Subject: Pneumatic knee joint for above-knee prostheses

Hello,

We make modular leg components and sell them to prosthetic workshops. We need a passive pneumatic knee joint for active adults up to 100 kg, and we expect to take 600 a year. Our aim is €450 per knee, with no more than €5,000 of tooling.

The knee must stay straight under the wearer's weight, then bend freely for the swing and bring the shank forward again by itself. The prosthetist must be able to set the resistance to bending and to straightening separately, with a hand key, while the leg is worn. At 60 degrees of bend we want up to 6 N m against heel rise. It should bend at least 120 degrees and stay folded when fully bent.

Above, it carries the standard four-sided male pyramid: 17.2 mm across the top, flanks at 15 degrees, on a dome of 23 mm radius. Below, it takes a 30 mm tube with a 2 to 3 mm wall, inserted 25 mm.

Strength follows ISO 10328 for 100 kg: 4,480 N ultimate on the leg's axis, and 4,025 N on the forefoot line, 72 mm ahead of the tube's axis at the pyramid. Fully folded, it must hold 250 N m, which is the wearer's weight a quarter of a metre from the knee. We would also like it to pass the standard's full-flexion test.

It has to fit under a cosmetic cover: at most 235 mm high, 60 mm wide and 90 mm deep when straight, and no more than 1.15 kg.

Wearers take one to two million strides a year, in rain and dust but not under water. Nothing that carries load should need replacing within three million strides.

Regards,
Purchasing, modular leg components

The designer's answer:

## What the leg asks of the knee

Three cases size the knee: standing on the forefoot, folding under the body, and damping every stride. I measure x rearward from the tube's axis and z up from the clamp's foot.

The forefoot case governs the straight knee. The extension stop locks head and rear link together, so they turn about the lower rear pivot against the front links. The front links carry 4,025 N × 88 mm / 29.6 mm = 12.0 kN, or 6.0 kN each.

## Stable when straight, free when bent

| Choice | Alternative | Why it loses |
|---|---|---|
| Four-bar linkage | One pivot 37 mm behind the tube | Equally stable, but the pivot stays behind the load and resists the start of swing |
| Fixed cylinder with a link to the head | Rocking cylinder pinned to the head | The head's pin moves 35 mm fore and aft; the barrel has no room to follow |
| Cylinder in line with the tube | Cylinder behind it | 28 mm liner plus 2 mm walls behind a 42 mm barrel reaches x = 53; with the head's nose at x = -40 the depth is 93 mm |
| Two separate air chambers | One throttled passage between them | One setting would change both directions |
| Body and head cut from solid | Forgings | Dies for two large pieces would use up the tooling limit |

The upper pivots are at (4.5, 175.5) and (23, 167.5), the lower ones at (-14.5, 107.5) and (16, 106.5). Straight, the links' lines cross at x = 37, z = 293. Any vertical load ahead of x = 37 holds the knee straight. The pyramid stands at x = -13, so 1,000 N there gives 1,000 N × 50 mm = 50 N m. At 20 degrees of bend the crossing has moved to x = -23, and swing is free.

## Pivots that run dry

All four main pivots use bought flanged composite bushes, 10 mm bore, rated 11 kN each at rest. In the forefoot case the upper rear pivot is the worst, with about 16 kN on two bushes. They need no grease, and their flanges take side thrust.

The front links are 19.5 × 6 mm and bow 5.5 mm forward. Direct stress is 6.0 kN / 103 mm² = 58 MPa; the bow adds about 94 MPa in the link's plane. Countersunk screws keep the width at 53.1 mm; M6 cap heads standing outside would make it 65 mm.

## Two stops

**Extension.** A polyurethane pad in the head meets a shelf on the rear link. With 1,000 N on the forefoot line it carries about 1.9 kN. It is chosen to give 0.9 to 1.7 mm at about 3 kN; then the steel shelf lands beside it. Under the ultimate load, metal therefore carries what the pad does not.

**Flexion.** Two rubber plugs touch at 135 degrees and give about 4.5 degrees. Then the head's prongs and slots bed on the rear link. The linkage raises 250 N m to 375 N m between these two pieces, and 375 N m / 15 mm = 25 kN. This is why the rear link is toughened stainless.

## Air cylinder and crooked link

The bore is 26 mm and the stroke 40 mm. At 5 bar the piston gives 0.5 MPa × 531 mm² = 265 N. Its lever on the knee is about 90 mm straight, but only about 15 mm at 60 degrees. That limits heel-rise resistance.

The cylinder link is 48 mm between pins. A straight bar would pass 1.3 mm from the upper rear pin's axis, so the link hooks round the back of that pin. Its line of force stands at 40 degrees to the rod and pushes it sideways. A 9.5 mm crosshead on the 9 mm rod takes this push in a slotted bronze guide. At full stroke it stops 1 mm above the guide's floor, so it never reaches wiper or seal.

The guide stands between the rear link's cheeks, so its 45 mm above the floor of the body's well adds no height. The spring's housing is 23.5 mm across and hangs inside the tube, whose bore is 24 mm at the thickest wall.

The extension spring has 14 coils of 1.5 mm wire and a rate of 0.9 N/mm. Preload is (105 - 71.8) × 0.9 = 30 N. At 65 degrees it reaches 61 N and about 840 MPa, so I specify DH-grade wire and shot peening. Past about 116 degrees the piston rises again, and the same spring then urges the knee to stay folded.

Each chamber draws air through a filter and ball check valve, and exhausts through its own needle throttle. The lower screw sets bending, the upper one straightening. There are no cables or hoses; the holes for throttles and check valves are drilled in the body's rear rib.

## Pieces at 600 a year

| Pieces | Material | Process and what it asks |
|---|---|---|
| Body, head, front links | Aluminium 7075-T6 | Milled, anodised; inside corners take a cutter |
| Rear link | Stainless 420 | Milled, toughened, bores ground |
| Cylinder link | Stainless 420 | Laser-cut flat, hardened, eyes ground |
| Pyramid, dome | Stainless 420 | Turned; flanks milled, dome's hexagon broached |
| Axles, rear pins, rod | Stainless 420 | Turned, hardened or toughened, ground |
| Piston / spring base | Aluminium 6061-T6 / 7075-T6 | Turned |
| Liner | Brass C360 | Turned, honed through |
| Rod bush | Phosphor bronze | Turned, slotted |
| Assist screw | Stainless 303 | Turned, broached |
| Valve screws, check seats | Brass C360 | Turned |
| Guide ring / spring seat | PTFE / acetal | Turned |
| Extension bumper | TPU, 95 Shore A | Moulded in one small tool |
| Flexion bumpers / rod wiper | Nitrile rubber / felt | Cut from sheet |
| Extension / check springs | Spring steel / stainless 304 | Coiled |

Aluminium carries the bulk for the sake of mass; steel is kept for highly stressed or rubbing pieces. Bushes, standard screws, dowels, balls, filters and O-rings are bought.

## Building it from the cylinder outwards

1. Press bushes into the body; fit the valves and their stop pins.
2. Push in rod bush and liner from below, and pass the rod with its link down from above.
3. Screw on the piston, then fit spring seat, base, spring and assist screw. Leak-test.
4. Lower the rear link over the cylinder link and pin it to the body.
5. Pin the completed head to the rear link, then to the cylinder link through the lobes' holes.
6. Fit front axles and links, and threadlock the screws.

The throttles can be set on the wearer with a 2.5 mm key. Spring preload is reached only from below, through the tube's socket, so not while the leg is worn. The extension bumper can be prised out when worn.

## Check against the brief

| Target | Verdict |
|---|---|
| 235 × 60 × 90 mm | Met: 209.5 × 53.1 × 81 mm |
| 1.15 kg | Met on estimate: 0.9 kg from similar knees, about 1.0 kg as the sum of pieces; to be weighed |
| Pyramid and 30 mm tube | Met: 17.2 mm across the top, flanks at 15 degrees, dome radius 23 mm; socket 30.02 mm wide and 25 mm deep |
| Stable straight, free swing | Met by geometry; gait to be tested |
| 120 degrees, stays folded | Range met: 135 degrees. Holding missed: the spring gives 66 N × 4 mm = 0.26 N m, while even 0.5 kg of foot 0.3 m from the knee pulls up to 1.5 N m; a catch must be added, as the spring alone would need a lever of 1.5 N m / 66 N = 23 mm |
| Separate settings, leg worn | Met |
| Shank returns by itself | To be tested |
| 6 N m at 60 degrees | Missed: about 5 N m, from the short piston lever; the head's pin must move to lengthen it to 20 mm, for 5 N m × 20 / 15 = 6.7 N m, a tenth over as the 5 is an estimate. The longer stroke has to be worked out, and a catch must then hold the knee folded |
| 4,480 N and 4,025 N | Bush loads within rating; whole knee to be tested |
| 250 N m folded | To be tested: estimated 20 kN on bushes rated 22 kN together |
| ISO full-flexion test | Missed: it needs about 650 N m, and the head has no room for a longer stop lever. With 20 kN × 650 / 250 = 52 kN on the bushes it takes a larger linkage: does the buyer want that? |
| Three million strides | To be tested; the extension bumper carries load too, so its wear and set over that life have to be worked out |
| Rain and dust | To be tested; filters, wiper and seals are fitted, but the plain steel extension spring and the pyramid's blackened bolt, washer and set screw need rust protection, which isn't in the model yet |
| €450, €5,000 tooling | Not costed; milling from solid, bought bushes and one small mould keep tooling low, but the price per knee must be worked out before release |
| 600 a year | Processes suit it |

The thinnest fatigue margin is the slotted rod guide. With the extension throttle shut, a brisk swing may reach 13 bar, where I estimate a fatigue factor of only 1.1 to 1.2. At 20 bar its stress comes close to yield. The spring's margin is also modest, about 1.2 over its whole stroke of 40 mm, and depends on the peening. A longer stroke lowers it, so the spring has to be worked out again too. Both go first into the endurance test. A cracked guide could jam the knee and throw the wearer, so the extension throttle must always stay slightly open, enough to hold a brisk swing to 9.5 bar and a factor of 1.1 × 13 / 9.5 = 1.5. That opening has to be worked out, and costs some damping.

The model that follows has none of these changes yet. Release waits for the head's pin to be moved, and then for the limit of 9.5 bar and the throttle's least opening to be worked out for it, because the pin's new place alters the push on the guide and the longer stroke lengthens the guide. It also waits for the catch and the rust protection to be added, for the spring to be worked out for that stroke, for the price per knee, and for the buyer's answer on full flexion.

design.py (build123d, millimetres) builds the pieces and their assembly, and ends with product, the parts list, where each made piece names the folder of its shop programs. Its other words: bodies: what moves as one, the first standing still; joins: how the copies of a body hold; joints: a tree, each at 0 in the pose drawn; holds_by: the pair that keeps a setting, or hand, or load; flexible: thin and springy; stops: copies that meet at the end of a range; loops: pins that close a linkage; springs: their two ends; order: each copy with the way it comes from, and how far; show: about six seconds of the product at work; stands: false if it is held, hung or bolted down; mounted: what a wall, door or bench holds; part_of: the larger machine; carries: the load of its use; yearly: how many are made in a year; spec: the ratings, loads, sizes and flows of such a product; turn: leaves its place by turning; drives: what moves each axis. Part 1 of 2:

FILE: design.py
"""Five-bar pneumatic prosthetic knee, drawn straight. x points rearward from the pylon's axis, z up from the clamp's foot."""

import math

from build123d import *


# ---- Linkage: pivots as (x, z) ----
PIVOT_A = Vector(4.5, 175.5)  # head and front links
PIVOT_B = Vector(-14.5, 107.5)  # front links and body
PIVOT_C = Vector(23, 167.5)  # head and rear link
PIVOT_D = Vector(16, 106.5)  # rear link and body
PIVOT_E = Vector(31, 179)  # head and cylinder link
CYLINDER_LINK_L = 48  # the fifth bar
PIVOT_F = Vector(0, PIVOT_E.Y - math.sqrt(CYLINDER_LINK_L**2 - PIVOT_E.X**2))  # cylinder link and piston rod
FLEXION = 135
HALF_W = 20  # half the width of body and head
GAP_HALF = 12  # half the gap between their rear ears
LEAD_IN, CHAMFER, THREAD_CHAMFER = 0.3, 0.5, 0.7
CHIP_ROOM, REAM_STOCK = 0.5, 0.25  # under a broached socket or a reamer, and what a large reamer takes
RUN, SLIP = 0.03, 0.05  # taken off what slides (f7), and off what is pushed in by hand

# ---- Catalogue parts: flanged composite bush for an H7 seat, hardened dowel pins ----
BUSH_BORE, BUSH_D, BUSH_L, BUSH_FLANGE_D, BUSH_WALL = 10, 12, 9, 18, 1  # it runs dry, and carries 11 kN at rest
BUSH_LEAD, BUSH_LEAD_ANGLE, BUSH_JOINT = 0.6, 20, 0.2
LINK_PIN_D, LINK_PIN_L, HEAD_PIN_L, LINK_PIN_LEAD, LINK_PIN_LEAD_ANGLE = 4, 8, 14, 0.6, 15

# ---- Pivot parts ----
AXLE_D = PIN_D = BUSH_BORE
JOURNAL_D, END_PLAY = BUSH_BORE - 0.02, 0.05  # f7; the bushes' flanges take the side thrust
RECESS_D, RECESS_DEPTH = 18.3, 2.5  # in body and head, for a front bush's flange and the link's boss
LINK_BOSS_D, LINK_BOSS_L, AXLE_SOCKET = 16, 2, 4.3  # the socket is the depth of an axle's end in the link
AXLE_TAP_L = 14
PIN_SUNK = 0.9  # the rear pins' ends lie just under the ears' faces
PIN_FLAT_L, PIN_FLAT = 14, 1
LINK_BUSH_D = 5.5  # wrapped bushes are sold oversize for an H7 bore
LINK_PIN_GRIP, HEAD_PIN_GRIP = 0.015, 0.02  # in the rod's fork and in the head's
LINK_SCREW_D, LINK_SCREW_L, LINK_SCREW_HEAD, LINK_SCREW_RIM = 6, 16, 12, 0.3  # DIN 7991 M6

# ---- Body ----
BARREL_R = 21
BOSS_R, BODY_EAR_R = 13, 11.5
FLANK_R, FLANK_FOOT = 32, 6  # the two sweeps of the Y, and their distance from the axis at its foot
RELIEF_DEPTH, RELIEF_CORNER = 1, 1.6
RELIEF_TOP, RELIEF_SHOULDER, RELIEF_WAIST, RELIEF_FOOT = 96.3, (12.8, 92.5), (6.3, 85), (1.8, 75.5)
FLUTE_W, FLUTES = 5.5, ((32, 66.5), (7, 22))
RIB_HALF, RIB_EDGE_R, RIB_ROOT_R = 9, 3, 3.2
RIB_TOP, RIB_FOOT = Vector(29, 97), Vector(35.5, 18)  # its rear face
WELL_FRONT, WELL_CORNER = -7.1, 3.2  # the well between the ears; its front wall clears the rod's guide
SCOOP_D, SCOOP_CLEAR, SCOOP_ANGLE = 50, 9.3, 52  # two scoops in the back of the boss, this far from pivot B, pass the rear link's cheeks
SOCKET_D, PYLON_DEPTH = 30.02, 25  # socket for a standard 30 mm pylon, H7; the tube stands on the spring base
FOOT_CHAMFER, PYLON_LEAD_IN = 0.8, 1
LUG_AT, LUG_R = Vector(-20, 10.5), 7.5
LUG_SIDE = ((-6, 20.05), (-20, 17), (-28, 12.5))
CLAMP_SCREW_D, CLAMP_SCREW_L, CLAMP_SEAT_Y, CLAMP_SEAT_D = 6, 25, -11.5, 11
SLIT_W, SLIT_SAW_D, SLIT_SAW_AT = 1.5, 63, (-28, -4)  # the slit ends in the saw's arc
CLEARANCE_HOLE = {4: 4.5, 6: 6.6, 10: 11}
COARSE = {4: 0.7, 6: 1, 10: 1.5}  # thread pitches

# ---- Cylinder ----
BORE_D, LINER_D, LINER_Z, ROOF_Z = 26, 28, 35.4, 92  # a honed brass liner; the base drives it and the rod bush's flange against the body's roof
MOUTH_D, MOUTH_L, MOUTH_RAMP, MOUTH_NOTCH_W = 26.6, 2, 1.1, 3  # the liner's mouth leads the rings in, and its two notches pass the air
BASE_D, FINE_PITCH, BODY_THREAD_END = 30, 1, 30.2  # M30 x 1 base and M21 x 1 assist screw: short threads, as on any cylinder's end cap
CONE_Z, CONE_ANGLE = 31.5, 30  # it leads the liner and the base's ring into the body
GALLERY_D, GALLERY_W, GALLERY_RAMP = 29, 2.2, 1.1  # round the liner's mouth, from its notches to the lower ports
ROD_D, ROD_TAPER_L, ROD_CHAMFER, ROD_TAP_L, ROD_DRILL_L = 9, 0.8, 1, 10, 13
CROSSHEAD_D, CROSSHEAD_UNDER_PIN = 9.5, 5.5  # hardened: it alone takes the link's side push, and stays above wiper and seal
ROD_OVER_PIN, ROD_UNDER_PIN, ROD_FORK_CORNER = 4.5, 4.5, 0.5
ROD_BUSH_D, ROD_BUSH_TOP, ROD_BUSH_SLOT = 14, 142, 4.8  # a slotted guide of hard-drawn bar, with its full wall all round: it backs the crosshead up to the pin, where the link pushes at 40 degrees
FLANGE_T, FLANGE_FLAT = 3, 12  # the clamped flange caps the cylinder and holds the guide upright; its flat opens the upper ports
NECK_D, ROOT_L, BARREL_SEAL_D = 16, 6, 18.5  # the neck centres it, and runs out into the guide in a cone; a ring in the roof seals it
GUIDE_FLOOR, WIPER_AT, WIPER_D, WIPER_T, WIPER_GRIP = 6.5, 3.7, 12, 2, 0.3  # from the flange's underside
PISTON_Z, PISTON_D, PISTON_L, PISTON_SEAL_AT = 76.3, 25.7, 9, 4  # 3.7 under the flange: the extension stop lands after 2.2
PISTON_CUP_L, PISTON_PILOT = 5.5, 0.8
PISTON_SCREW_D, PISTON_SCREW_L, SCREW_SEAL_D = 4, 10, 6.7  # a ring in the rod's end seals the screw's hole
GUIDE_ROOT_D, GUIDE_GROOVE_W, GUIDE_W, GUIDE_AT, GUIDE_GAP = 24, 1.85, 1.75, 6.9, 1
SEAL_GROOVE_W = {1: 1.3, 1.5: 2}  # by the cord's thickness
SLIDING_SQUEEZE, RESTING_SQUEEZE = 0.11, 0.2
SLIDING_SEALS, SLIDING_SHORE, RESTING_SHORE = ("rod", "piston"), 50, 70  # the sliding rings are soft, so that the spring returns the knee
SEALS = {"rod": (9, 1.5), "piston": (23, 1.5), "screw": (4.5, 1), "barrel": (16, 1), "base": (25, 1.5), "assist": (19, 1), "valve": (2.5, 1)}
SEAL_LAND, LAND_PLAY = 1, 0.1
HOUSING_Z, HOUSING_D = 0.5, 23.5  # hangs inside the pylon, whose wall is 2 to 3
HOUSING_THREAD, HOUSING_BORE, HOUSING_RELIEF_W = (14.5, 24.5), 21.2, 2  # the seal's bore clears the thread's crests
BASE_THREAD, BASE_SEAL_AT = (PYLON_DEPTH, 29.8), 33.6
SPRING_GUIDE_D, BASE_KEY = 18, 17  # a hexagon key reaches the throat once assist screw and spring are out; 15 N m, dry
ASSIST_D, ASSIST_L, ASSIST_LAND, ASSIST_FLOOR = 21, 19.5, 1.5, 3.5
ASSIST_KEY, ASSIST_KEY_DEPTH = 6, 2.2
ASSIST_SET = 5  # turns in from flush as delivered; it works from flush to its stop
SPRING_D, SPRING_WIRE, SPRING_COILS, SPRING_FREE = 17.5, 1.5, 14, 105  # 25 to 31 N with the knee straight, 36 N more at the end of the stroke
SPRING_MAKE = {"grade": "patented spring wire EN 10270-1 DH, 2090 MPa", "shot_peened": True}  # it strokes at every step
SEAT_T, SEAT_L, SEAT_NOSE_D, SEAT_TIP_D, SEAT_CONE_L = 1, 30.5, 14.2, 12.4, 2  # its nose guides the spring and fills the dead room
SEAT_BORE, SEAT_BORE_L = 7.8, 2.7

# ---- Air passages in the rib, with depths from its rear face ----
PORT_Z = (37.6, 90.5)  # where the lower and the upper ports meet the cylinder
VALVE_Y, CHECK_Y = 3.75, -3.75  # each chamber's throttle and check valve lie side by side
EXHAUST_D, EXHAUST_DEPTH = 3, 12
FILTER_D, FILTER_T, FILTER_BORE, FILTER_BORE_L = 5, 2, 4.9, 3  # a porous disc in each intake and exhaust keeps out dust and splashes, and silences it
VALVE_D, VALVE_PITCH, VALVE_TAP_L, VALVE_DRILL_L = 5, 0.5, 5, 6.6
VALVE_BORE, VALVE_BORE_L, VALVE_PORT_D = 4.1, 13.5, 1.6
VALVE_L, VALVE_THREAD_L, VALVE_COLLAR_L, VALVE_LAND, VALVE_STEM_D = 15.4, 3.5, 0.8, 0.7, 2
NEEDLE_ANGLE, NEEDLE_TIP_D = 4, 1.35  # a turn opens 0.18 mm2
VALVE_KEY, VALVE_KEY_DEPTH = 2.5, 2
VALVE_SETS, VALVE_TURNS = (0.25, 1), 3  # turns open as delivered, flexion (lower) and extension (upper), and at the stop
VALVE_PIN_D, VALVE_PIN_L, VALVE_PIN_DEPTH, VALVE_PIN_OFFSET = 1.5, 8, 5.8, 2.15  # the stop: a spring pin beside the screw's waist, which its collar meets
VALVE_PIN_WALL, VALVE_PIN_TAPER, VALVE_PIN_SLOT = 0.3, 0.35, 0.18
BALL_D, CHECK_PORT_D, CHAMBER_D, CHAMBER_L = 3, 2, 4, 13.5
CHECK_SEAT_D, CHECK_SEAT_L, CHECK_SEAT_HOLE, CHECK_SEAT_GRIP = 4.5, 3.5, 2.2, 0.03
CHECK_SEAT_TIP_D, CHECK_SEAT_LEAD, CHECK_SEAT_BORE_L = 4.2, 0.8, 6.8
CHECK_SPRING_D, CHECK_WIRE, CHECK_COILS, CHECK_PRELOAD = 2.5, 0.15, 12, 0.7  # the ball lifts at 0.05 bar
DRILL_POINT = 118

# ---- Head, from pivot C ----
HEAD_TOP, NOSE_X, PYRAMID_X = 22, -43, -36
HEAD_EAR_R, HEAD_SHOULDER_X, UNDER_ANGLE = 11, -11, 20
LOBE_EAR_R, LOBE_CROWN, CROWN_ANGLE, LOBE_HOLE_D = 3.6, (-2, 20.3), 62, 4.3  # the head's pin goes in through the lobes' holes
LOBE_HALF, FORK_HALF, FORK_BACK, FORK_CROWN = 14, 7, 5.2, (0, 20.3)  # the fork's flat back lies so far from pivot E
FORK_SLOT_W, FORK_SLOT_X = 4.4, -3
HUB_ROOM_FRONT, HUB_ROOM_TOP, HUB_ROOM_CORNER = 12.5, 9.4, 3.2
BOLT_D, BOLT_L, BOLT_SEAT_Z, BOLT_WELL_D, BOLT_WELL_L = 10, 18, 10, 18.5, 22  # M10 socket screw, its head below the nose
BOLT_WASHER = (10.5, 18, 1.6)
STOP_TURN, STOP_REACH = 3, 18.5  # the flexion bumpers give so many degrees; then the prongs land on the rear link's bridge, out to this reach, and its cheeks bed in their slots
SHELF_TILT = 4  # the extension bumper gives so many degrees, at about 3 kN, before the rear link's shelf lands beside it
PAD_W, PAD_L, PAD_CORNER, PAD_T, PAD_REACH, PAD_SHORE = 10.5, 18, 2.2, 5, 13.5, 95  # extension bumper, of polyurethane
PAD_GRIP, PAD_DRAFT, PAD_SEAT, PAD_ROOM = 0.2, 1, 1, 4  # it is pushed in, and prised out when worn; it bulges fore and aft along its channel

# ---- Pyramid and dome, from the head's top ----
DOME_R, DOME_BASE_D = 23, 39
PYRAMID_H, PYRAMID_TOP, PYRAMID_FLANK = 20, 17.2, 15  # standard four-sided male pyramid, flanks at 15 degrees
PYRAMID_NECK, PYRAMID_BROW, PYRAMID_CROWN_R = (8.7, 11), (10.25, 18), 9.3
PYRAMID_ROOT_R, PYRAMID_ROOT_Z = 3.2, 8.9
COLLAR_D, COLLAR_Z = 19, 6
SPIGOT_D, SPIGOT_L, SPIGOT_RECESS_L = 15, 6, 6.5
HEXAGON, HEXAGON_D, HEXAGON_Z = 15, 17, 0.5  # across flats and corners: it takes the leg's twist into the dome
PYRAMID_TAP_L, PYRAMID_DRILL_L = 13, 15.5
DOME_SCREW_D, DOME_SCREW_L, DOME_SCREW_Z = 4, 8, 3
DOWEL_D, DOWEL_L, DOWEL_AT, DOWEL_GRIP = 4, 8, 12, 0.02  # a pair takes the twist on into the head
DOWEL_HOLE, DOWEL_SEAT_L = (4.1, 4.3), 5  # in the dome, and in the head

# ---- Front links, from pivot B ----
LINK_W, LINK_T, LINK_EDGE_R = 19.5, 6, 1.5
LINK_BOW, LINK_KNEE = (3.2, 17), (5.2, 35)
POCKET_W, POCKET_DEPTH, POCKET_CORNER, POCKET_CLEAR_R = 13.5, 1, 1.6, (10.5, 11)
POCKET_RIB_W, LOWER_RIB_AT, UPPER_RIB_R = 4.2, 22.3, 21.7  # the lower rib is straight, the upper one curves round the screw

# ---- Rear link, from pivot D toward C ----
HUB_R = 8
REAR_WAIST = (2.4, 37)
REAR_SCALLOP, REAR_SCALLOP_ENDS = 0.3, (12, 52)
CHEEK_FRONT, CHEEK_BLEND = (-21, 42), 10  # the cheeks deepen toward the flexion stop, as their bending does
WINDOW_HALF, WINDOW_END, WINDOW_CORNER = 7.3, 7, 3.2  # the cheeks pass on each side of the rod bush
HUB_CUT_D, HUB_CUT_ANGLES, HUB_CUT_DEPTHS = 40, (155, -50), (0, 1)  # between the cheeks, the hubs are cut back for the rod bush and the cylinder link
SHELF_ROOT, SHELF_REACH, SHELF_T, SHELF_FILLET = 9, 24.5, 4, 3.2  # the shelf meets the extension bumper
NOTCH_W, NOTCH_BELOW_C, NOTCH_DEPTH = 4.6, 12, 9  # in the bridge, for the cylinder link
PLUG_D, PLUG_POCKET_D, PLUG_T, PLUG_Y, PLUG_BELOW_C = 3.4, 4, 3, 4.7, 12.5  # flexion bumpers on the bridge, which meet the head's prongs
SET_SCREW_D, SET_SCREW_L, SET_SCREW_Y = 4, 4, 4.5  # between the cheeks, which carry the wearer

# ---- Cylinder link ----
HOOK_T, HOOK_NECK_W, HOOK_EYE_R, HOOK_BLEND = 4, 6, 4, 4
HOOK_THROAT, HOOK_THROAT_R = PIVOT_C + (2, -0.2), 8  # the centre and radius of its inner edge
HOOK_BACK, HOOK_BACK_R = PIVOT_C + (8, -3), 10  # and of its outer edge


def polar(centre, radius, angle):
    return Vector(centre) + Vector(radius, 0).rotate(Axis.Z, angle)


def heading(start, end):
    way = Vector(end) - Vector(start)
    return math.degrees(math.atan2(way.Y, way.X))


def tangent(centre, radius, other, other_radius, hand):
    """Direction from both centres to where a common outer tangent touches; hand 1 is left of the line to the other."""
    return heading(centre, other) + hand * math.degrees(math.acos((radius - other_radius) / (Vector(other) - Vector(centre)).length))


def space(point, y=0):
    return Vector(point.X, y, point.Y)


def point_depth(d, inner_d=0):
    """Length of a drill's cone between two diameters."""
    return (d - inner_d) / 2 / math.tan(math.radians(DRILL_POINT / 2))


def ball_rise(seat_d):
    """Height of a check ball's centre over a ring that it lies in."""
    return math.sqrt(BALL_D**2 - seat_d**2) / 2


def tap_drill(d):
    return d - COARSE[d]


def squeezed(seal):
    """Thickness of an O-ring's cord when fitted."""
    return SEALS[seal][1] * (1 - (SLIDING_SQUEEZE if seal in SLIDING_SEALS else RESTING_SQUEEZE))


def groove_d(seal, sealed_d):
    """Root of an O-ring's groove; the rod's ring lies outside what it seals, the others inside."""
    return sealed_d + (2 if seal == "rod" else -2) * squeezed(seal)


def groove_w(seal):
    return SEAL_GROOVE_W[SEALS[seal][1]]


def bent(flexion):
    """The turn of the rear link, and the places of C and E, at a knee angle."""
    reach = PIVOT_B + (PIVOT_C - PIVOT_A).rotate(Axis.Z, -flexion)
    front, span = (PIVOT_A - PIVOT_B).length, (PIVOT_D - reach).length
    c = polar(reach, front, heading(reach, PIVOT_D) + math.degrees(math.acos((front**2 + span**2 - REAR_L**2) / (2 * front * span))))
    return heading(PIVOT_D, c) - heading(PIVOT_D, PIVOT_C), c, c + (PIVOT_E - PIVOT_C).rotate(Axis.Z, -flexion)


# ---- Sizes that follow ----
SIDES = ENDS = (-1, 1)  # near and far; lower and upper
UP = (Align.CENTER, Align.CENTER, Align.MIN)
REAR_L = (PIVOT_C - PIVOT_D).length
REAR_LEAN = 90 - heading(PIVOT_D, PIVOT_C)
REAR_HALF = GAP_HALF - BUSH_WALL - END_PLAY
FOLD = FLEXION + bent(FLEXION)[0]  # the head's turn on the rear link
LANDED = FOLD + STOP_TURN - REAR_LEAN  # how the head sees the rear link when the flexion stop has landed
BRIDGE_X = (PIVOT_E - PIVOT_C).rotate(Axis.Z, -LANDED).X - FORK_BACK
PLUG_PROUD = (BRIDGE_X + (PLUG_BELOW_C - PLUG_D / 2) * math.sin(math.radians(STOP_TURN))) / math.cos(math.radians(STOP_TURN)) - BRIDGE_X
RECESS_Y = HALF_W - RECESS_DEPTH
LINK_Y = RECESS_Y + BUSH_WALL + END_PLAY + LINK_BOSS_L
AXLE_L = 2 * (LINK_Y - LINK_BOSS_L + AXLE_SOCKET)
PIN_L = 2 * (HALF_W - PIN_SUNK)
WELL_Z = RIB_TOP.Y
NECK_HOLE_END = WELL_Z + LEAD_IN
SCOOP_CENTRE = polar(PIVOT_B, SCOOP_CLEAR + SCOOP_D / 2, SCOOP_ANGLE)
ROD_BUSH_Z = ROOF_Z - FLANGE_T
LINER_L, ROD_BUSH_L, NECK_TOP = ROD_BUSH_Z - LINER_Z, ROD_BUSH_TOP - ROD_BUSH_Z, WELL_Z - ROD_BUSH_Z
ROD_HOLE_D, ROD_SEAL_AT = ROD_D + LAND_PLAY, SEAL_LAND + groove_w("rod") / 2
ROD_Z = PISTON_Z + PISTON_L - PISTON_PILOT
ROD_PIN_AT = PIVOT_F.Y - ROD_Z
ASSIST_Z = HOUSING_Z + ASSIST_SET * FINE_PITCH
ASSIST_STOP = HOUSING_THREAD[1] + HOUSING_RELIEF_W
ASSIST_TURNS = (ASSIST_STOP - ASSIST_Z - ASSIST_L) / FINE_PITCH
ASSIST_SEAL_AT = ASSIST_LAND + groove_w("assist") / 2
ASSIST_THREAD_AT = ASSIST_LAND + 2 * groove_w("assist") + SEAL_LAND  # past the seal's groove, its land and the thread's relief
SPRING_Z = ASSIST_Z + ASSIST_FLOOR
SPRING_FITTED = PISTON_Z + PISTON_CUP_L - SEAT_T - SPRING_Z
DOME_CENTRE_Z = -math.sqrt(DOME_R**2 - (DOME_BASE_D / 2) ** 2)
COLLAR_TOP = DOME_CENTRE_Z + math.sqrt(DOME_R**2 - (COLLAR_D / 2) ** 2)
RIB_ALONG = space((RIB_TOP - RIB_FOOT).normalized())
RIB_FACE = Plane(space(RIB_TOP), x_dir=RIB_ALONG, z_dir=(RIB_ALONG.Z, 0, -RIB_ALONG.X))  # x up the rib, z out of it
SHELF_ANGLE = UNDER_ANGLE - SHELF_TILT
SHELF_FACE = (Rot(0, SHELF_ANGLE, 0) * Plane.XY).offset(-HEAD_EAR_R)  # where the shelf lies under the straight knee's head: x rearward, z into the head
PAD_FACE = SHELF_FACE.shift_origin(SHELF_FACE.from_local_coords((-PAD_REACH - PAD_W / 2, 0)))
VALVE_SEAT_DEPTH = VALVE_BORE_L + point_depth(VALVE_BORE, VALVE_PORT_D)
NEEDLE_SLOPE = math.tan(math.radians(NEEDLE_ANGLE))
VALVE_SHUT = VALVE_L - (VALVE_PORT_D - NEEDLE_TIP_D) / 2 / NEEDLE_SLOPE - VALVE_SEAT_DEPTH  # its head's height from the rib's face, negative as it lies sunk
VALVE_SHANK_D, VALVE_WAIST_D = VALVE_BORE - LAND_PLAY, groove_d("valve", VALVE_BORE)
VALVE_STOP_DEPTH = VALVE_PIN_DEPTH + math.sqrt(VALVE_PIN_D**2 - (2 * VALVE_PIN_OFFSET - VALVE_SHANK_D) ** 2) / 2  # where the collar meets the pin
VALVE_COLLAR_AT = VALVE_STOP_DEPTH + VALVE_SHUT + VALVE_TURNS * VALVE_PITCH
VALVE_SEAL_AT = VALVE_COLLAR_AT + VALVE_COLLAR_L + groove_w("valve") / 2
VALVE_SHOULDER = VALVE_SEAL_AT + groove_w("valve") / 2 + VALVE_LAND
VALVE_CONE_AT = VALVE_L - (VALVE_STEM_D - NEEDLE_TIP_D) / 2 / NEEDLE_SLOPE
CHECK_SPRING_BORE = CHECK_SPRING_D - 2 * CHECK_WIRE
CHECK_SEAT_DEPTH = CHECK_SEAT_BORE_L + point_depth(CHECK_SEAT_D, CHECK_SEAT_TIP_D)
CHECK_BALL_DEPTH = CHECK_SEAT_DEPTH + ball_rise(CHECK_SEAT_HOLE)
CHECK_SPRING_DEPTH = CHECK_BALL_DEPTH + ball_rise(CHECK_SPRING_BORE)
CHECK_FITTED = CHAMBER_L + point_depth(CHAMBER_D, CHECK_SPRING_D) - CHECK_SPRING_DEPTH
FILTER_DEPTH = FILTER_BORE_L - CHIP_ROOM - FILTER_T  # it stops where the reamer does


def in_rib(port_z, y, depth=0):
    """A place on the hole that leads to a port, with z into the rib."""
    along = RIB_FACE.to_local_coords(Vector(LINER_D / 2, 0, port_z)).X
    return Plane(RIB_FACE.from_local_coords((along, 0, -depth)) + (0, y, 0), x_dir=(0, 1, 0), z_dir=-RIB_FACE.z_dir)


def valve_pin_mouth(port_z):
    """On the rib's far side, with z into it."""
    return Plane(in_rib(port_z, RIB_HALF, VALVE_PIN_DEPTH).origin - RIB_ALONG * VALVE_PIN_OFFSET, x_dir=RIB_FACE.z_dir, z_dir=(0, -1, 0))


def drilled(start, way, d, depth):
    """The room that a drill leaves, with its point."""
    with BuildPart() as hole:
        with BuildSketch(Plane.XZ):
            Polygon((0, 0), (d / 2, 0), (d / 2, depth), (0, depth + point_depth(d)), align=None)
        revolve(axis=Axis.Z)
    return hole.part.moved(Plane(start, z_dir=way).location)


def seat(at, d, near, far, lead_in=LEAD_IN):
    """A bore along y between two faces, with a lead-in at each."""
    with BuildPart() as bore:
        with BuildSketch():
            Polygon((0, near), (d / 2 + lead_in, near), (d / 2, near + lead_in), (d / 2, far - lead_in), (d / 2 + lead_in, far), (0, far), align=None)
        revolve(axis=Axis.Y)
    return bore.part.moved(Location(space(at)))


def bush_seats(front, rear):
    """The front pivot's bore with a recess in each face, and the rear pivot's through both ears."""
    with BuildPart() as seats:
        add(seat(front, BUSH_D, -RECESS_Y, RECESS_Y, CHAMFER))
        with Locations(*[Plane(space(front, side * RECESS_Y), z_dir=(0, side, 0)) for side in SIDES]):
            Cylinder(RECESS_D / 2, RECESS_DEPTH, align=UP)
        add(seat(rear, BUSH_D, -HALF_W, -GAP_HALF, CHAMFER))
        add(seat(rear, BUSH_D, GAP_HALF, HALF_W, CHAMFER))
    return seats.part


def turned(*corners):
    """Half the section of a round piece, from corners given as (diameter, z)."""
    with BuildSketch(Plane.XZ) as section:
        with BuildLine():
            Polyline(*[(d / 2, z) for d, z in corners], close=True)
        make_face()
    return section.sketch


def groove(d, root_d, middle, width):
    """The corners of a groove, in rising order."""
    return (d, middle - width / 2), (root_d, middle - width / 2), (root_d, middle + width / 2), (d, middle + width / 2)


def key_socket(across_flats, rotation=0):
    with BuildSketch() as socket:
        RegularPolygon(across_flats / 2, 6, major_radius=False, rotation=rotation)
    return socket.sketch


# ---- Body ----
def flank_centre(pivot, radius, side):
    x = side * (FLANK_FOOT + FLANK_R)
    return Vector(x, pivot.Y - math.sqrt((FLANK_R + radius) ** 2 - (x - pivot.X) ** 2))


def yoke_outline():
    front, rear = flank_centre(PIVOT_B, BOSS_R, -1), flank_centre(PIVOT_D, BODY_EAR_R, 1)
    top = tangent(PIVOT_B, BOSS_R, PIVOT_D, BODY_EAR_R, 1)
    with BuildSketch() as yoke:
        with BuildLine():
            flank = RadiusArc(polar(front, FLANK_R, 0), polar(front, FLANK_R, heading(front, PIVOT_B)), -FLANK_R)
            boss = ThreePointArc(flank @ 1, polar(PIVOT_B, BOSS_R, 180), polar(PIVOT_B, BOSS_R, top))
            ridge = Line(boss @ 1, polar(PIVOT_D, BODY_EAR_R, top))
            ear = ThreePointArc(ridge @ 1, polar(PIVOT_D, BODY_EAR_R, 0), polar(rear, FLANK_R, heading(rear, PIVOT_D)))
            back = RadiusArc(ear @ 1, polar(rear, FLANK_R, 180), -FLANK_R)
            Line(back @ 1, flank @ 0)
        make_face()
    return yoke.sketch


def relief_outlines():
    """The three-cornered pocket and the two flutes of a side face."""
    with BuildSketch() as reliefs:
        with BuildLine():
            ThreePointArc(RELIEF_FOOT, RELIEF_WAIST, RELIEF_SHOULDER)
            mirror(about=Plane.YZ)
            ThreePointArc(RELIEF_SHOULDER, (0, RELIEF_TOP), (-RELIEF_SHOULDER[0], RELIEF_SHOULDER[1]))
            Line(RELIEF_FOOT, (-RELIEF_FOOT[0], RELIEF_FOOT[1]))
        make_face()
        fillet(reliefs.vertices(), RELIEF_CORNER)
        for low, high in FLUTES:
            with Locations((0, (low + high) / 2)):
                SlotOverall(high - low, FLUTE_W, rotation=90)
    return reliefs.sketch


def rib_outline():
    with BuildSketch() as rib:
        top = RIB_TOP + (RIB_TOP - RIB_FOOT).normalized()
        Polygon((0, RIB_FOOT.Y), RIB_FOOT, top, (0, top.Y), align=None)
    return rib.sketch


def lug_outline():
    with BuildSketch() as lug:
        with Locations((LUG_AT.X / 2, LUG_AT.Y)):
            SlotCenterToCenter(-LUG_AT.X, 2 * LUG_R)
    return lug.sketch


def lug_plan():
    with BuildSketch() as plan:
        with BuildLine():
            ThreePointArc(*LUG_SIDE)
            mirror(about=Plane.XZ)
            for x, y in LUG_SIDE[::2]:
                Line((x, y), (x, -y))
        make_face()
    return plan.sketch


def rib_holes(port_z):
    """The stepped holes of a throttle and of its check valve, each as (its mouth's plane, (diameter, depth) of each drill)."""
    valve, check = in_rib(port_z, VALVE_Y), in_rib(port_z, CHECK_Y)
    reach = (valve.origin.X - (GALLERY_D if port_z == PORT_Z[0] else LINER_D) / 2) / RIB_ALONG.Z + 0.9  # just into the bore
    return [(valve, [(VALVE_D - VALVE_PITCH, VALVE_DRILL_L), (VALVE_BORE, VALVE_BORE_L), (VALVE_PORT_D, reach)]),
            (check, [(FILTER_BORE, FILTER_BORE_L), (CHECK_SEAT_D, CHECK_SEAT_BORE_L), (CHAMBER_D, CHAMBER_L), (CHECK_PORT_D, reach)])]


def exhaust(port_z):
    """The hole that lets a throttle's air out: the lower one's at the rib's foot, the upper one's in the well."""
    inner = in_rib(port_z, VALVE_Y, EXHAUST_DEPTH).origin
    way, face_z = (RIB_ALONG, RIB_FOOT.Y) if port_z == PORT_Z[0] else (Vector(0, 0, -1), WELL_Z)
    reach = (inner.Z - face_z) / way.Z
    return Plane(inner - way * reach, x_dir=(0, 1, 0), z_dir=way), [(FILTER_BORE, FILTER_BORE_L), (EXHAUST_D, reach)]


def valve_pin_hole(port_z):
    return valve_pin_mouth(port_z), [(VALVE_PIN_D, VALVE_PIN_L)]


def barrel_section():
    """The barrel, and the root of the rib."""
    with BuildSketch() as section:
        Circle(BARREL_R)
        Rectangle(RIB_TOP.X - RIB_EDGE_R - 2, 2 * RIB_HALF, align=(Align.MIN, Align.CENTER))
        fillet(section.vertices().filter_by_position(Axis.X, BARREL_R / 2, BARREL_R - 1), RIB_ROOT_R)
    return section.sketch


def well_outline():
    with BuildSketch() as well:
        with Locations((WELL_FRONT, 0)):
            RectangleRounded(2 * RIB_TOP.X, 2 * GAP_HALF, WELL_CORNER, align=(Align.MIN, Align.CENTER))
    return well.sketch


def body_bore():
    # Pylon socket, thread for the base, seat of the liner with its gallery, and the roof with the rod bush's ring and neck
    core, (low, high) = BASE_D - FINE_PITCH, (PORT_Z[0] + end * GALLERY_W / 2 for end in ENDS)
    cone_end, ring_top = CONE_Z + (core - LINER_D) / 2 / math.tan(math.radians(CONE_ANGLE)), ROOF_Z + squeezed("barrel")
    return turned((0, 0), (SOCKET_D + 2 * PYLON_LEAD_IN, 0), (SOCKET_D, PYLON_LEAD_IN), (SOCKET_D, PYLON_DEPTH), (BASE_D, PYLON_DEPTH), (BASE_D, BODY_THREAD_END),
                  (core, BODY_THREAD_END), (core, CONE_Z), (LINER_D, cone_end),
                  (LINER_D, low - GALLERY_RAMP), (GALLERY_D, low), (GALLERY_D, high), (LINER_D, high + GALLERY_RAMP), (LINER_D, ROOF_Z),
                  (BARREL_SEAL_D, ROOF_Z), (BARREL_SEAL_D, ring_top), (NECK_D + 2 * LEAD_IN, ring_top), (NECK_D, ring_top + LEAD_IN),
                  (NECK_D, NECK_HOLE_END), (NECK_D - REAM_STOCK, NECK_HOLE_END), (NECK_D - REAM_STOCK, NECK_HOLE_END + CHIP_ROOM), (0, NECK_HOLE_END + CHIP_ROOM))


def make_body():
    with BuildPart() as body:
        Cylinder(BARREL_R, RIB_FOOT.Y, align=UP)
        chamfer(body.edges().sort_by(Axis.Z)[0], FOOT_CHAMFER)
        extrude(Plane.XY.offset(RIB_FOOT.Y) * barrel_section(), WELL_Z - RIB_FOOT.Y)
        rib = extrude(Plane.XZ * rib_outline(), RIB_HALF, both=True, mode=Mode.PRIVATE)
        add(rib.fillet(RIB_EDGE_R, rib.faces().sort_by(Axis.X)[-1].edges().sort_by(SortBy.LENGTH)[-2:]))
        extrude(Plane.XZ * yoke_outline(), HALF_W, both=True)
        lugs = extrude(Plane.XZ * lug_outline(), BARREL_R, both=True, mode=Mode.PRIVATE)
        add(lugs & extrude(lug_plan(), LUG_AT.Y + LUG_R, dir=(0, 0, 1), mode=Mode.PRIVATE))
        Box(4 * BARREL_R, 2 * HALF_W, 4 * PIVOT_B.Y, mode=Mode.INTERSECT)  # the side flats
        for side in (1, -1):
            extrude(Plane.XZ.offset(side * HALF_W) * relief_outlines(), RELIEF_DEPTH, dir=(0, side, 0), mode=Mode.SUBTRACT)

        # Well for the rear link and the rod, the two pivots, and the cylinder
        extrude(Plane.XY.offset(WELL_Z) * well_outline(), 2 * BOSS_R, mode=Mode.SUBTRACT)
        with Locations(*[Plane(space(SCOOP_CENTRE, side * FORK_HALF), z_dir=(0, side, 0)) for side in SIDES]):
            Cylinder(SCOOP_D / 2, GAP_HALF - FORK_HALF, align=UP, mode=Mode.SUBTRACT)
        add(bush_seats(PIVOT_B, PIVOT_D), mode=Mode.SUBTRACT)
        revolve(body_bore(), Axis.Z, mode=Mode.SUBTRACT)

        # Clamp: slit, tapped far lug, clearance hole and seat in the near one
        with BuildSketch(Plane.XZ):
            with Locations(SLIT_SAW_AT):
                Circle(SLIT_SAW_D / 2)
        extrude(amount=SLIT_W / 2, both=True, mode=Mode.SUBTRACT)
        for d, y in ((CLAMP_SCREW_D, HALF_W), (CLEARANCE_HOLE[CLAMP_SCREW_D], 0), (CLAMP_SEAT_D, CLAMP_SEAT_Y)):
            with Locations(Plane.XZ.offset(-y) * Pos(LUG_AT)):
                Cylinder(d / 2, HALF_W + y, align=UP, mode=Mode.SUBTRACT)

        # Air passages, and the throttles' threads and pin holes
        for port_z in PORT_Z:
            with Locations(in_rib(port_z, VALVE_Y)):
                Cylinder(VALVE_D / 2, 2 * VALVE_TAP_L, mode=Mode.SUBTRACT)
            for mouth, steps in (*rib_holes(port_z), exhaust(port_z), valve_pin_hole(port_z)):
                for d, depth in steps:
                    add(drilled(mouth.origin - mouth.z_dir, mouth.z_dir, d, depth + 1), mode=Mode.SUBTRACT)
    return body.part


# ---- Head ----
def head_outline():
    """Side view through an ear."""
    nose_x, shoulder = NOSE_X - HALF_W - 1, (HEAD_SHOULDER_X, HEAD_TOP)
    heel = polar((0, 0), HEAD_EAR_R, -90 - UNDER_ANGLE)
    chin = Vector(nose_x, heel.Y + (heel.X - nose_x) * math.tan(math.radians(UNDER_ANGLE)))
    with BuildSketch() as head:
        with BuildLine():
            slope = Line(shoulder, polar((0, 0), HEAD_EAR_R, tangent((0, 0), HEAD_EAR_R, shoulder, 0, -1)))
            RadiusArc(slope @ 1, heel, HEAD_EAR_R)
            Polyline(heel, chin, (nose_x, HEAD_TOP), shoulder)
        make_face()
    return head.sketch


def lobe_outline():
    """What stands above the ears round pivot E."""
    eye, shoulder = PIVOT_E - PIVOT_C, (HEAD_SHOULDER_X, HEAD_TOP)
    back = tangent((0, 0), HEAD_EAR_R, eye, LOBE_EAR_R, -1)
    with BuildSketch() as lobe:
        with BuildLine():
            top = ThreePointArc(shoulder, LOBE_CROWN, polar(eye, LOBE_EAR_R, CROWN_ANGLE))
            nose = RadiusArc(top @ 1, polar(eye, LOBE_EAR_R, back), LOBE_EAR_R)
            Polyline(nose @ 1, polar((0, 0), HEAD_EAR_R, back), (HEAD_SHOULDER_X, 0), shoulder)
        make_face()
    return lobe.sketch


def fork_outline():
    """Its back lands flat on the rear link's bridge."""
    shoulder = (HEAD_SHOULDER_X, HEAD_TOP)
    heel, corner = (Vector(BRIDGE_X, -reach).rotate(Axis.Z, LANDED) for reach in (0, STOP_REACH))
    with BuildSketch() as fork:
        with BuildLine():
            ThreePointArc(shoulder, FORK_CROWN, corner)
            Polyline(corner, heel, (HEAD_SHOULDER_X, 0), shoulder)
        make_face()
    return fork.sketch


def head_plan():
    with BuildSketch() as plan:
        SlotCenterToCenter(-2 * NOSE_X, 2 * HALF_W)
    return plan.sketch


def fork_slot():
    with BuildSketch() as slot:
        with Locations((FORK_SLOT_X + HEAD_EAR_R, 0)):
            SlotOverall(2 * HEAD_EAR_R, FORK_SLOT_W)
    return slot.sketch


def back_sweep(hub):
    """Centre and radius of the hollow in the rear link's back, between a hub and the waist."""
    waist = Vector(REAR_WAIST)
    radius = ((waist - hub).length ** 2 - HUB_R**2) / (2 * (HUB_R - waist.X))
    return waist + (radius, 0), radius


def stop_bed():
    """That hollow as the head meets it at the end of flexion."""
    centre, radius = back_sweep(Vector(0, REAR_L))
    return (centre - (0, REAR_L)).rotate(Axis.Z, LANDED), radius


def cheek_slot():
    """Room for a cheek of the rear link, which beds on the whole of its floor."""
    centre, radius = stop_bed()
    with BuildSketch() as slot:
        with Locations((-HUB_R, HUB_R / 2)):
            Rectangle(HEAD_TOP + HUB_R, HEAD_TOP, align=(Align.MIN, Align.MIN))
        with Locations(centre):
            Circle(radius, mode=Mode.SUBTRACT)
    return slot.sketch


def hub_room():
    with BuildSketch() as room:
        with Locations((-HUB_ROOM_FRONT, 0)):
            RectangleRounded(3 * HUB_ROOM_FRONT, 2 * GAP_HALF, HUB_ROOM_CORNER, align=(Align.MIN, Align.CENTER))
    return room.sketch


def bolt_well():
    with BuildSketch() as well:
        with Locations((PYRAMID_X - (BOLT_WELL_L - BOLT_WELL_D) / 2, 0)):
            SlotOverall(BOLT_WELL_L, BOLT_WELL_D)
    return well.sketch


def pad_outline(room=0, grip=0):
    with BuildSketch() as pad:
        RectangleRounded(PAD_W + 2 * room, PAD_L + 2 * grip, PAD_CORNER)
    return pad.sketch


def make_head():
    with BuildPart() as head:
        extrude(Plane.XZ * head_outline(), HALF_W, both=True)
        extrude(Plane.XZ * lobe_outline(), LOBE_HALF, both=True)
        extrude(Plane.XZ * fork_outline(), FORK_HALF, both=True)
        extrude(head_plan(), 2 * HEAD_TOP, both=True, mode=Mode.INTERSECT)  # the round nose
        extrude(SHELF_FACE.offset(-1) * hub_room(), HEAD_EAR_R + HUB_ROOM_TOP + 1, mode=Mode.SUBTRACT)
        extrude(fork_slot(), HEAD_TOP, mode=Mode.SUBTRACT)
        for side in SIDES:
            extrude(Plane.XZ.offset(side * FORK_HALF) * cheek_slot(), GAP_HALF - FORK_HALF, dir=(0, -side, 0), mode=Mode.SUBTRACT)
        extrude(PAD_FACE * pad_outline(PAD_ROOM), PAD_T - PAD_SEAT, mode=Mode.SUBTRACT)
        extrude(PAD_FACE * pad_outline(), PAD_T, mode=Mode.SUBTRACT)

        # The three pivots
        add(bush_seats(PIVOT_A - PIVOT_C, Vector()), mode=Mode.SUBTRACT)
        eye = PIVOT_E - PIVOT_C
        with Locations(Plane.XZ * Pos(eye)):
            Hole((LINK_PIN_D - HEAD_PIN_GRIP) / 2)
        for side in SIDES:  # the drill's point leaves a lead-in on each prong
            add(drilled(space(eye, side * HALF_W), (0, -side, 0), LOBE_HOLE_D, HALF_W - FORK_HALF), mode=Mode.SUBTRACT)

        # Pyramid's spigot, bolt and dowels
        with Locations((PYRAMID_X, 0, HEAD_TOP)):
            CounterBoreHole(CLEARANCE_HOLE[BOLT_D] / 2, SPIGOT_D / 2, SPIGOT_RECESS_L)
            CounterSinkHole(SPIGOT_D / 2, SPIGOT_D / 2 + LEAD_IN, 1, 90)
        extrude(Plane.XY.offset(BOLT_SEAT_Z) * bolt_well(), -2 * HEAD_TOP, mode=Mode.SUBTRACT)
        for side in SIDES:
            add(drilled((PYRAMID_X, side * DOWEL_AT, HEAD_TOP), (0, 0, -1), DOWEL_D - DOWEL_GRIP, DOWEL_SEAT_L), mode=Mode.SUBTRACT)
    return head.part


def flank_cuts():
    """What is cut away from two opposite flanks of the pyramid."""
    top, lean = Vector(PYRAMID_TOP / 2, PYRAMID_H), math.tan(math.radians(PYRAMID_FLANK))
    with BuildSketch() as cuts:
        with BuildLine():
            root = (top.X - (PYRAMID_H - PYRAMID_ROOT_Z) * lean, PYRAMID_ROOT_Z)
            Polyline(top + (lean, 1), root, (COLLAR_D, PYRAMID_ROOT_Z), (COLLAR_D, PYRAMID_H + 1), close=True)
        make_face()
        fillet(cuts.vertices().sort_by(Axis.X)[0], PYRAMID_ROOT_R)
        mirror(about=Plane.YZ)
    return cuts.sketch


def pyramid_section():
    spigot, collar, bore = (SPIGOT_D - LAND_PLAY) / 2, (COLLAR_D - LAND_PLAY) / 2, tap_drill(BOLT_D) / 2
    with BuildSketch(Plane.XZ) as section:
        with BuildLine():
            drilled_to = PYRAMID_DRILL_L - SPIGOT_L
            Polyline((PYRAMID_CROWN_R, PYRAMID_H), (0, PYRAMID_H), (0, drilled_to + point_depth(2 * bore)), (bore, drilled_to), (bore, PYRAMID_TAP_L - SPIGOT_L),
                     (BOLT_D / 2, PYRAMID_TAP_L - SPIGOT_L), (BOLT_D / 2, -SPIGOT_L), (spigot - CHAMFER, -SPIGOT_L), (spigot, CHAMFER - SPIGOT_L),
                     (spigot, HEXAGON_Z), (HEXAGON_D / 2 - CHAMFER, HEXAGON_Z), (HEXAGON_D / 2, HEXAGON_Z + CHAMFER), (HEXAGON_D / 2, COLLAR_Z),
                     (collar, COLLAR_Z), (collar, COLLAR_TOP))
            cone = Line(PYRAMID_NECK, PYRAMID_BROW)
            TangentArc(PYRAMID_NECK, (collar, COLLAR_TOP), tangent=-(cone % 0))
            TangentArc(PYRAMID_BROW, (PYRAMID_CROWN_R, PYRAMID_H), tangent=cone % 1)
        make_face()
    return section.sketch


def make_pyramid():
    with BuildPart() as pyramid:
        revolve(pyramid_section(), Axis.Z)
        for plane in (Plane.XZ, Plane.YZ):
            extrude(plane * flank_cuts(), COLLAR_D, both=True, mode=Mode.SUBTRACT)
        with Locations((0, 0, COLLAR_Z)), PolarLocations((HEXAGON - SLIP) / 2, 6):
            Box(2, HEXAGON, COLLAR_Z, align=(Align.MIN, Align.CENTER, Align.MAX), mode=Mode.SUBTRACT)
    return pyramid.part


def dome_section():
    with BuildSketch(Plane.XZ) as section:
        with BuildLine():
            RadiusArc((COLLAR_D / 2, COLLAR_TOP), (DOME_BASE_D / 2, 0), DOME_R)
            Polyline((DOME_BASE_D / 2, 0), (HEXAGON / 2, 0), (HEXAGON / 2, COLLAR_Z - LEAD_IN), (HEXAGON / 2 + LEAD_IN, COLLAR_Z),
                     (COLLAR_D / 2, COLLAR_Z), (COLLAR_D / 2, COLLAR_TOP))
        make_face()
    return section.sketch


def make_dome():
    with BuildPart() as dome:
        revolve(dome_section(), Axis.Z)
        extrude(key_socket(HEXAGON, 30), COLLAR_Z, mode=Mode.SUBTRACT)
        with Locations(Plane((0, 0, DOME_SCREW_Z), z_dir=(-1, 0, 0))):
            Cylinder(DOME_SCREW_D / 2, DOME_BASE_D, align=UP, mode=Mode.SUBTRACT)
        for side in SIDES:
            add(drilled((0, side * DOWEL_AT, 0), (0, 0, 1), *DOWEL_HOLE), mode=Mode.SUBTRACT)
    return dome.part


# ---- Front links ----
def link_spine():
    with BuildLine() as spine:
        shin = ThreePointArc((0, 0), LINK_BOW, LINK_KNEE)
        TangentArc(LINK_KNEE, PIVOT_A - PIVOT_B, tangent=shin % 1)
    return spine.wire()


def link_outline(width=LINK_W):
    with BuildSketch() as band:
        with BuildLine():
            add(link_spine())
            offset(amount=width / 2)
        make_face()
    return band.sketch


def link_pockets():
    spine = link_spine()
    with BuildSketch() as pockets:
        add(link_outline(POCKET_W))
        for end, radius in zip((0, 1), POCKET_CLEAR_R):
            with Locations(spine @ end):
                Circle(radius, mode=Mode.SUBTRACT)
        with Locations(spine @ (LOWER_RIB_AT / spine.length)):
            Rectangle(POCKET_RIB_W, LINK_W, rotation=heading((0, 0), spine % (LOWER_RIB_AT / spine.length)), mode=Mode.SUBTRACT)
        with BuildSketch(mode=Mode.SUBTRACT), Locations(spine @ 1):
            Circle(UPPER_RIB_R + POCKET_RIB_W / 2)
            Circle(UPPER_RIB_R - POCKET_RIB_W / 2, mode=Mode.SUBTRACT)
        fillet(pockets.vertices().filter_by(lambda v: abs(spine.distance_to(v) - POCKET_W / 2) < 0.01 and (Vector(v) - LINK_KNEE).length > POCKET_W / 2 + 0.01), POCKET_CORNER)
    return pockets.sketch


def make_near_front_link():
    with BuildPart() as link:
        extrude(Plane.XZ * link_outline(), LINK_T, dir=(0, -1, 0))
        fillet(link.edges().group_by(Axis.Y)[0], LINK_EDGE_R)
        outside = Plane.XZ.offset(LINK_T)
        extrude(outside * link_pockets(), POCKET_DEPTH, dir=(0, 1, 0), mode=Mode.SUBTRACT)
        for end in (Vector(), PIVOT_A - PIVOT_B):
            with Locations(Plane(space(end, LINK_BOSS_L), z_dir=(0, 1, 0))):  # boss and socket for the axle
                Cylinder(LINK_BOSS_D / 2, LINK_BOSS_L, align=(Align.CENTER, Align.CENTER, Align.MAX))
                CounterSinkHole(AXLE_D / 2, AXLE_D / 2 + LEAD_IN, AXLE_SOCKET, 90)
            with Locations(outside * Pos(end)):
                CounterSinkHole(CLEARANCE_HOLE[LINK_SCREW_D] / 2, LINK_SCREW_HEAD / 2 + LINK_SCREW_RIM, counter_sink_angle=90)
    return link.part


def make_far_front_link():
    with BuildPart() as link:
        add(make_near_front_link())
        mirror(about=Plane.XZ, mode=Mode.REPLACE)
    return link.part

# ---- Rear link ----
def rear_link_outline():
    c, waist, slope = Vector(0, REAR_L), Vector(REAR_WAIST), REAR_LEAN - SHELF_ANGLE
    root, tip = (polar(polar(c, HEAD_EAR_R, slope - 90), -reach, slope) for reach in (SHELF_ROOT, SHELF_REACH))
    chin = polar(tip, SHELF_T, slope - 90)

    def sweep_end(hub):
        return polar(hub, HUB_R, heading(hub, back_sweep(hub)[0]))

    with BuildSketch() as link:
        with BuildLine():
            lower = TangentArc(waist, sweep_end(Vector()), tangent=(0, -1))
            foot = ThreePointArc(lower @ 1, (0, -HUB_R), polar((0, 0), HUB_R, tangent((0, 0), HUB_R, CHEEK_FRONT, 0, 1)))
            upper = TangentArc(waist, sweep_end(c), tangent=(0, 1))
            crown = ThreePointArc(upper @ 1, c + (0, HUB_R), polar(c, HUB_R, tangent(c, HUB_R, root, 0, -1)))
            Polyline(foot @ 1, CHEEK_FRONT, chin, tip, root, crown @ 1)
        make_face()
        for corner, radius in ((root, SHELF_FILLET), (chin, SHELF_FILLET), (Vector(CHEEK_FRONT), CHEEK_BLEND)):
            fillet(link.vertices().sort_by_distance(corner)[0], radius)
    return link.sketch


def rear_link_window(top):
    with BuildSketch() as window:
        with Locations((0, (WINDOW_END + top) / 2)):
            RectangleRounded(2 * WINDOW_HALF, top - WINDOW_END, WINDOW_CORNER)
    return window.sketch


def bridge_notch():
    with BuildSketch() as notch:
        with Locations((0, REAR_L - NOTCH_BELOW_C)):
            SlotOverall(2 * NOTCH_W, NOTCH_W, rotation=90, align=(Align.MAX, Align.CENTER))
    return notch.sketch


def rear_link_scallops():
    low, high = REAR_SCALLOP_ENDS
    with BuildSketch() as scallops:
        with BuildLine():
            ThreePointArc((REAR_HALF, low), (REAR_HALF - REAR_SCALLOP, (low + high) / 2), (REAR_HALF, high))
            Polyline((REAR_HALF, high), (GAP_HALF, high), (GAP_HALF, low), (REAR_HALF, low))
        make_face()
        mirror(about=Plane.YZ)
    return scallops.sketch


def hub_cut_centres():
    return [polar((0, z), HUB_R - depth + HUB_CUT_D / 2, angle) for z, angle, depth in zip((0, REAR_L), HUB_CUT_ANGLES, HUB_CUT_DEPTHS)]


def make_rear_link():
    with BuildPart() as link:
        extrude(Plane.XZ * rear_link_outline(), REAR_HALF, both=True)
        extrude(Plane.YZ * rear_link_scallops(), REAR_L, both=True, mode=Mode.SUBTRACT)
        extrude(Plane.YZ * rear_link_window(REAR_L - STOP_REACH), REAR_L, both=True, mode=Mode.SUBTRACT)
        extrude(Plane.YZ.offset(BRIDGE_X) * rear_link_window(REAR_L - WINDOW_END), REAR_L, mode=Mode.SUBTRACT)
        extrude(Plane.YZ.offset(BRIDGE_X) * bridge_notch(), -NOTCH_DEPTH, mode=Mode.SUBTRACT)
        with Locations(Plane.YZ.offset(BRIDGE_X) * Pos(0, REAR_L - PLUG_BELOW_C)):
            with Locations((PLUG_Y, 0), (-PLUG_Y, 0)):
                Hole(PLUG_POCKET_D / 2, PLUG_T - PLUG_PROUD)
        with Locations(*[Plane.XZ * Pos(centre) for centre in hub_cut_centres()]):
            Cylinder(HUB_CUT_D / 2, 2 * WINDOW_HALF, mode=Mode.SUBTRACT)
        for z in (0, REAR_L):
            add(seat(Vector(0, z), PIN_D, -REAR_HALF, REAR_HALF), mode=Mode.SUBTRACT)
            with Locations(Plane.YZ * Pos(SET_SCREW_Y, z), Plane.YZ * Pos(-SET_SCREW_Y, z)):
                Cylinder(SET_SCREW_D / 2, HUB_R + 1, align=UP, mode=Mode.SUBTRACT)
    return link.part


def cylinder_link_outline():
    """Hooked, to pass behind the rear link's upper hub, and deepest in the bend."""
    f, e, back, throat = (point - PIVOT_F for point in (PIVOT_F, PIVOT_E, HOOK_BACK, HOOK_THROAT))
    under, behind = tangent(back, HOOK_BACK_R, f, HOOK_NECK_W / 2, 1), tangent(back, HOOK_BACK_R, e, HOOK_EYE_R, -1)
    over, inside = tangent(throat, HOOK_THROAT_R, f, -HOOK_NECK_W / 2, 1), tangent(throat, HOOK_THROAT_R, e, -HOOK_EYE_R, -1)
    with BuildSketch() as link:
        with BuildLine():
            shank = Line(polar(f, HOOK_NECK_W / 2, under), polar(back, HOOK_BACK_R, under))
            bend = TangentArc(shank @ 1, polar(back, HOOK_BACK_R, behind), tangent=shank % 1)
            rise = Line(bend @ 1, polar(e, HOOK_EYE_R, behind))
            eye = TangentArc(rise @ 1, polar(e, -HOOK_EYE_R, inside), tangent=rise % 1)
            fall = Line(eye @ 1, polar(throat, HOOK_THROAT_R, inside))
            hollow = TangentArc(fall @ 1, polar(throat, HOOK_THROAT_R, over), tangent=fall % 1)
            Polyline(hollow @ 1, polar(f, -HOOK_NECK_W / 2, over), shank @ 0)
        make_face()
        Circle(HOOK_EYE_R)
        fillet([v for v in link.vertices() if abs(Vector(v).length - HOOK_EYE_R) < 0.01], HOOK_BLEND)
    return link.sketch


def make_cylinder_link():
    with BuildPart() as link:
        extrude(cylinder_link_outline(), HOOK_T, dir=(0, 0, 1))
        with Locations((0, 0, HOOK_T), PIVOT_E - PIVOT_F + (0, 0, HOOK_T)):
            CounterSinkHole(LINK_BUSH_D / 2, LINK_BUSH_D / 2 + LEAD_IN, counter_sink_angle=90)
    return link.part


# ---- Axles, pins and bumpers ----
def make_front_axle():
    with BuildPart() as axle:
        Cylinder(JOURNAL_D / 2, AXLE_L)
        chamfer(axle.edges().filter_by(GeomType.CIRCLE), LEAD_IN)
        Hole(tap_drill(LINK_SCREW_D) / 2)
        with Locations((0, 0, AXLE_L / 2), (0, 0, -AXLE_L / 2)):
            Hole(LINK_SCREW_D / 2, AXLE_TAP_L)
    return axle.part


def make_rear_pin():
    with BuildPart() as pin:
        Cylinder(JOURNAL_D / 2, PIN_L)
        chamfer(pin.edges().filter_by(GeomType.CIRCLE), CHAMFER)
        with Locations((PIN_D / 2, 0, 0)):
            Box(2 * PIN_FLAT, PIN_D, PIN_FLAT_L, mode=Mode.SUBTRACT)
    return pin.part


def ring(outer_d, inner_d, length):
    with BuildPart() as part:
        Cylinder(outer_d / 2, length, align=UP)
        Hole(inner_d / 2)
    return part.part


def make_extension_bumper():
    """Its back lies on z = 0."""
    with BuildPart() as pad:
        extrude(pad_outline(grip=PAD_GRIP), PAD_T, taper=PAD_DRAFT)
        chamfer(pad.edges().group_by(Axis.Z)[-1], LEAD_IN)
    return pad.part


def make_flexion_bumper():
    with BuildPart() as plug:
        Cylinder(PLUG_D / 2, PLUG_T, align=UP)
    return plug.part


# ---- Cylinder ----
def liner_section():
    d = LINER_D - SLIP
    return turned((MOUTH_D, 0), (d, 0), (d, LINER_L - LEAD_IN), (d - LEAD_IN, LINER_L), (BORE_D, LINER_L), (BORE_D, MOUTH_L + MOUTH_RAMP), (MOUTH_D, MOUTH_L))


def make_liner():
    with BuildPart() as liner:
        revolve(liner_section(), Axis.Z)
        Box(2 * LINER_D, MOUTH_NOTCH_W, MOUTH_L, align=UP, mode=Mode.SUBTRACT)
    return liner.part


def rod_bush_section():
    flange, neck, hole, drill = LINER_D - LAND_PLAY, NECK_D - RUN, ROD_HOLE_D, CROSSHEAD_D - REAM_STOCK
    inside = [*groove(hole, groove_d("rod", ROD_D - RUN), ROD_SEAL_AT, groove_w("rod")), *groove(hole, WIPER_D, WIPER_AT + WIPER_T / 2, WIPER_T),
              (hole, GUIDE_FLOOR), (drill, GUIDE_FLOOR), (drill, GUIDE_FLOOR + CHIP_ROOM), (CROSSHEAD_D, GUIDE_FLOOR + CHIP_ROOM)]
    return turned((hole, 0), (flange, 0), (flange, FLANGE_T - LEAD_IN), (flange - 2 * LEAD_IN, FLANGE_T), (neck, FLANGE_T), (neck, NECK_TOP), (ROD_BUSH_D, NECK_TOP + ROOT_L),
                  (ROD_BUSH_D, ROD_BUSH_L - CHAMFER), (ROD_BUSH_D - 2 * CHAMFER, ROD_BUSH_L), (CROSSHEAD_D + 2 * LEAD_IN, ROD_BUSH_L), (CROSSHEAD_D, ROD_BUSH_L - LEAD_IN), *inside[::-1])


def rod_bush_slot():
    """The cylinder link passes through it, and water runs out."""
    with BuildSketch(Plane.YZ) as slot:
        with Locations((0, NECK_TOP + ROD_BUSH_L / 2)):
            SlotOverall(ROD_BUSH_L, ROD_BUSH_SLOT, rotation=90)
    return slot.sketch


def make_rod_bush():
    with BuildPart() as bush:
        revolve(rod_bush_section(), Axis.Z)
        with Locations((WELL_FRONT + SLIP, 0, NECK_TOP)):  # the flat on its cone lies against the well's front wall, which clocks it
            Box(NECK_D, NECK_D, ROD_BUSH_L, align=(Align.MAX, Align.CENTER, Align.MIN), mode=Mode.SUBTRACT)
        with Locations((FLANGE_FLAT, 0, 0)):
            Box(LINER_D, LINER_D, FLANGE_T, align=(Align.MIN, Align.CENTER, Align.MIN), mode=Mode.SUBTRACT)
        extrude(rod_bush_slot(), ROD_BUSH_D, mode=Mode.SUBTRACT)
    return bush.part


def make_rod_wiper():
    return ring(WIPER_D, ROD_D - WIPER_GRIP, WIPER_T)


def rod_section():
    d, head, bore = ROD_D - RUN, CROSSHEAD_D - RUN, tap_drill(PISTON_SCREW_D)
    low, top = ROD_PIN_AT - CROSSHEAD_UNDER_PIN, ROD_PIN_AT + ROD_OVER_PIN
    return turned((SCREW_SEAL_D, 0), (d - 2 * LEAD_IN, 0), (d, ROD_TAPER_L), (d, low - ROD_TAPER_L), (head, low), (head, top - ROD_CHAMFER),
                  (head - 2 * ROD_CHAMFER, top), (0, top), (0, ROD_DRILL_L + point_depth(bore)), (bore, ROD_DRILL_L), (bore, ROD_TAP_L), (PISTON_SCREW_D, ROD_TAP_L),
                  (PISTON_SCREW_D, squeezed("screw")), (SCREW_SEAL_D, squeezed("screw")))


def make_piston_rod():
    with BuildPart() as rod:
        revolve(rod_section(), Axis.Z)
        with BuildSketch(Plane.YZ), Locations((0, ROD_PIN_AT - ROD_UNDER_PIN)):
            RectangleRounded(FORK_SLOT_W, 2 * CROSSHEAD_D, ROD_FORK_CORNER, align=(Align.CENTER, Align.MIN))
        extrude(amount=CROSSHEAD_D, both=True, mode=Mode.SUBTRACT)
        with Locations(Plane.XZ * Pos(0, ROD_PIN_AT)):
            Hole((LINK_PIN_D - LINK_PIN_GRIP) / 2)
    return rod.part
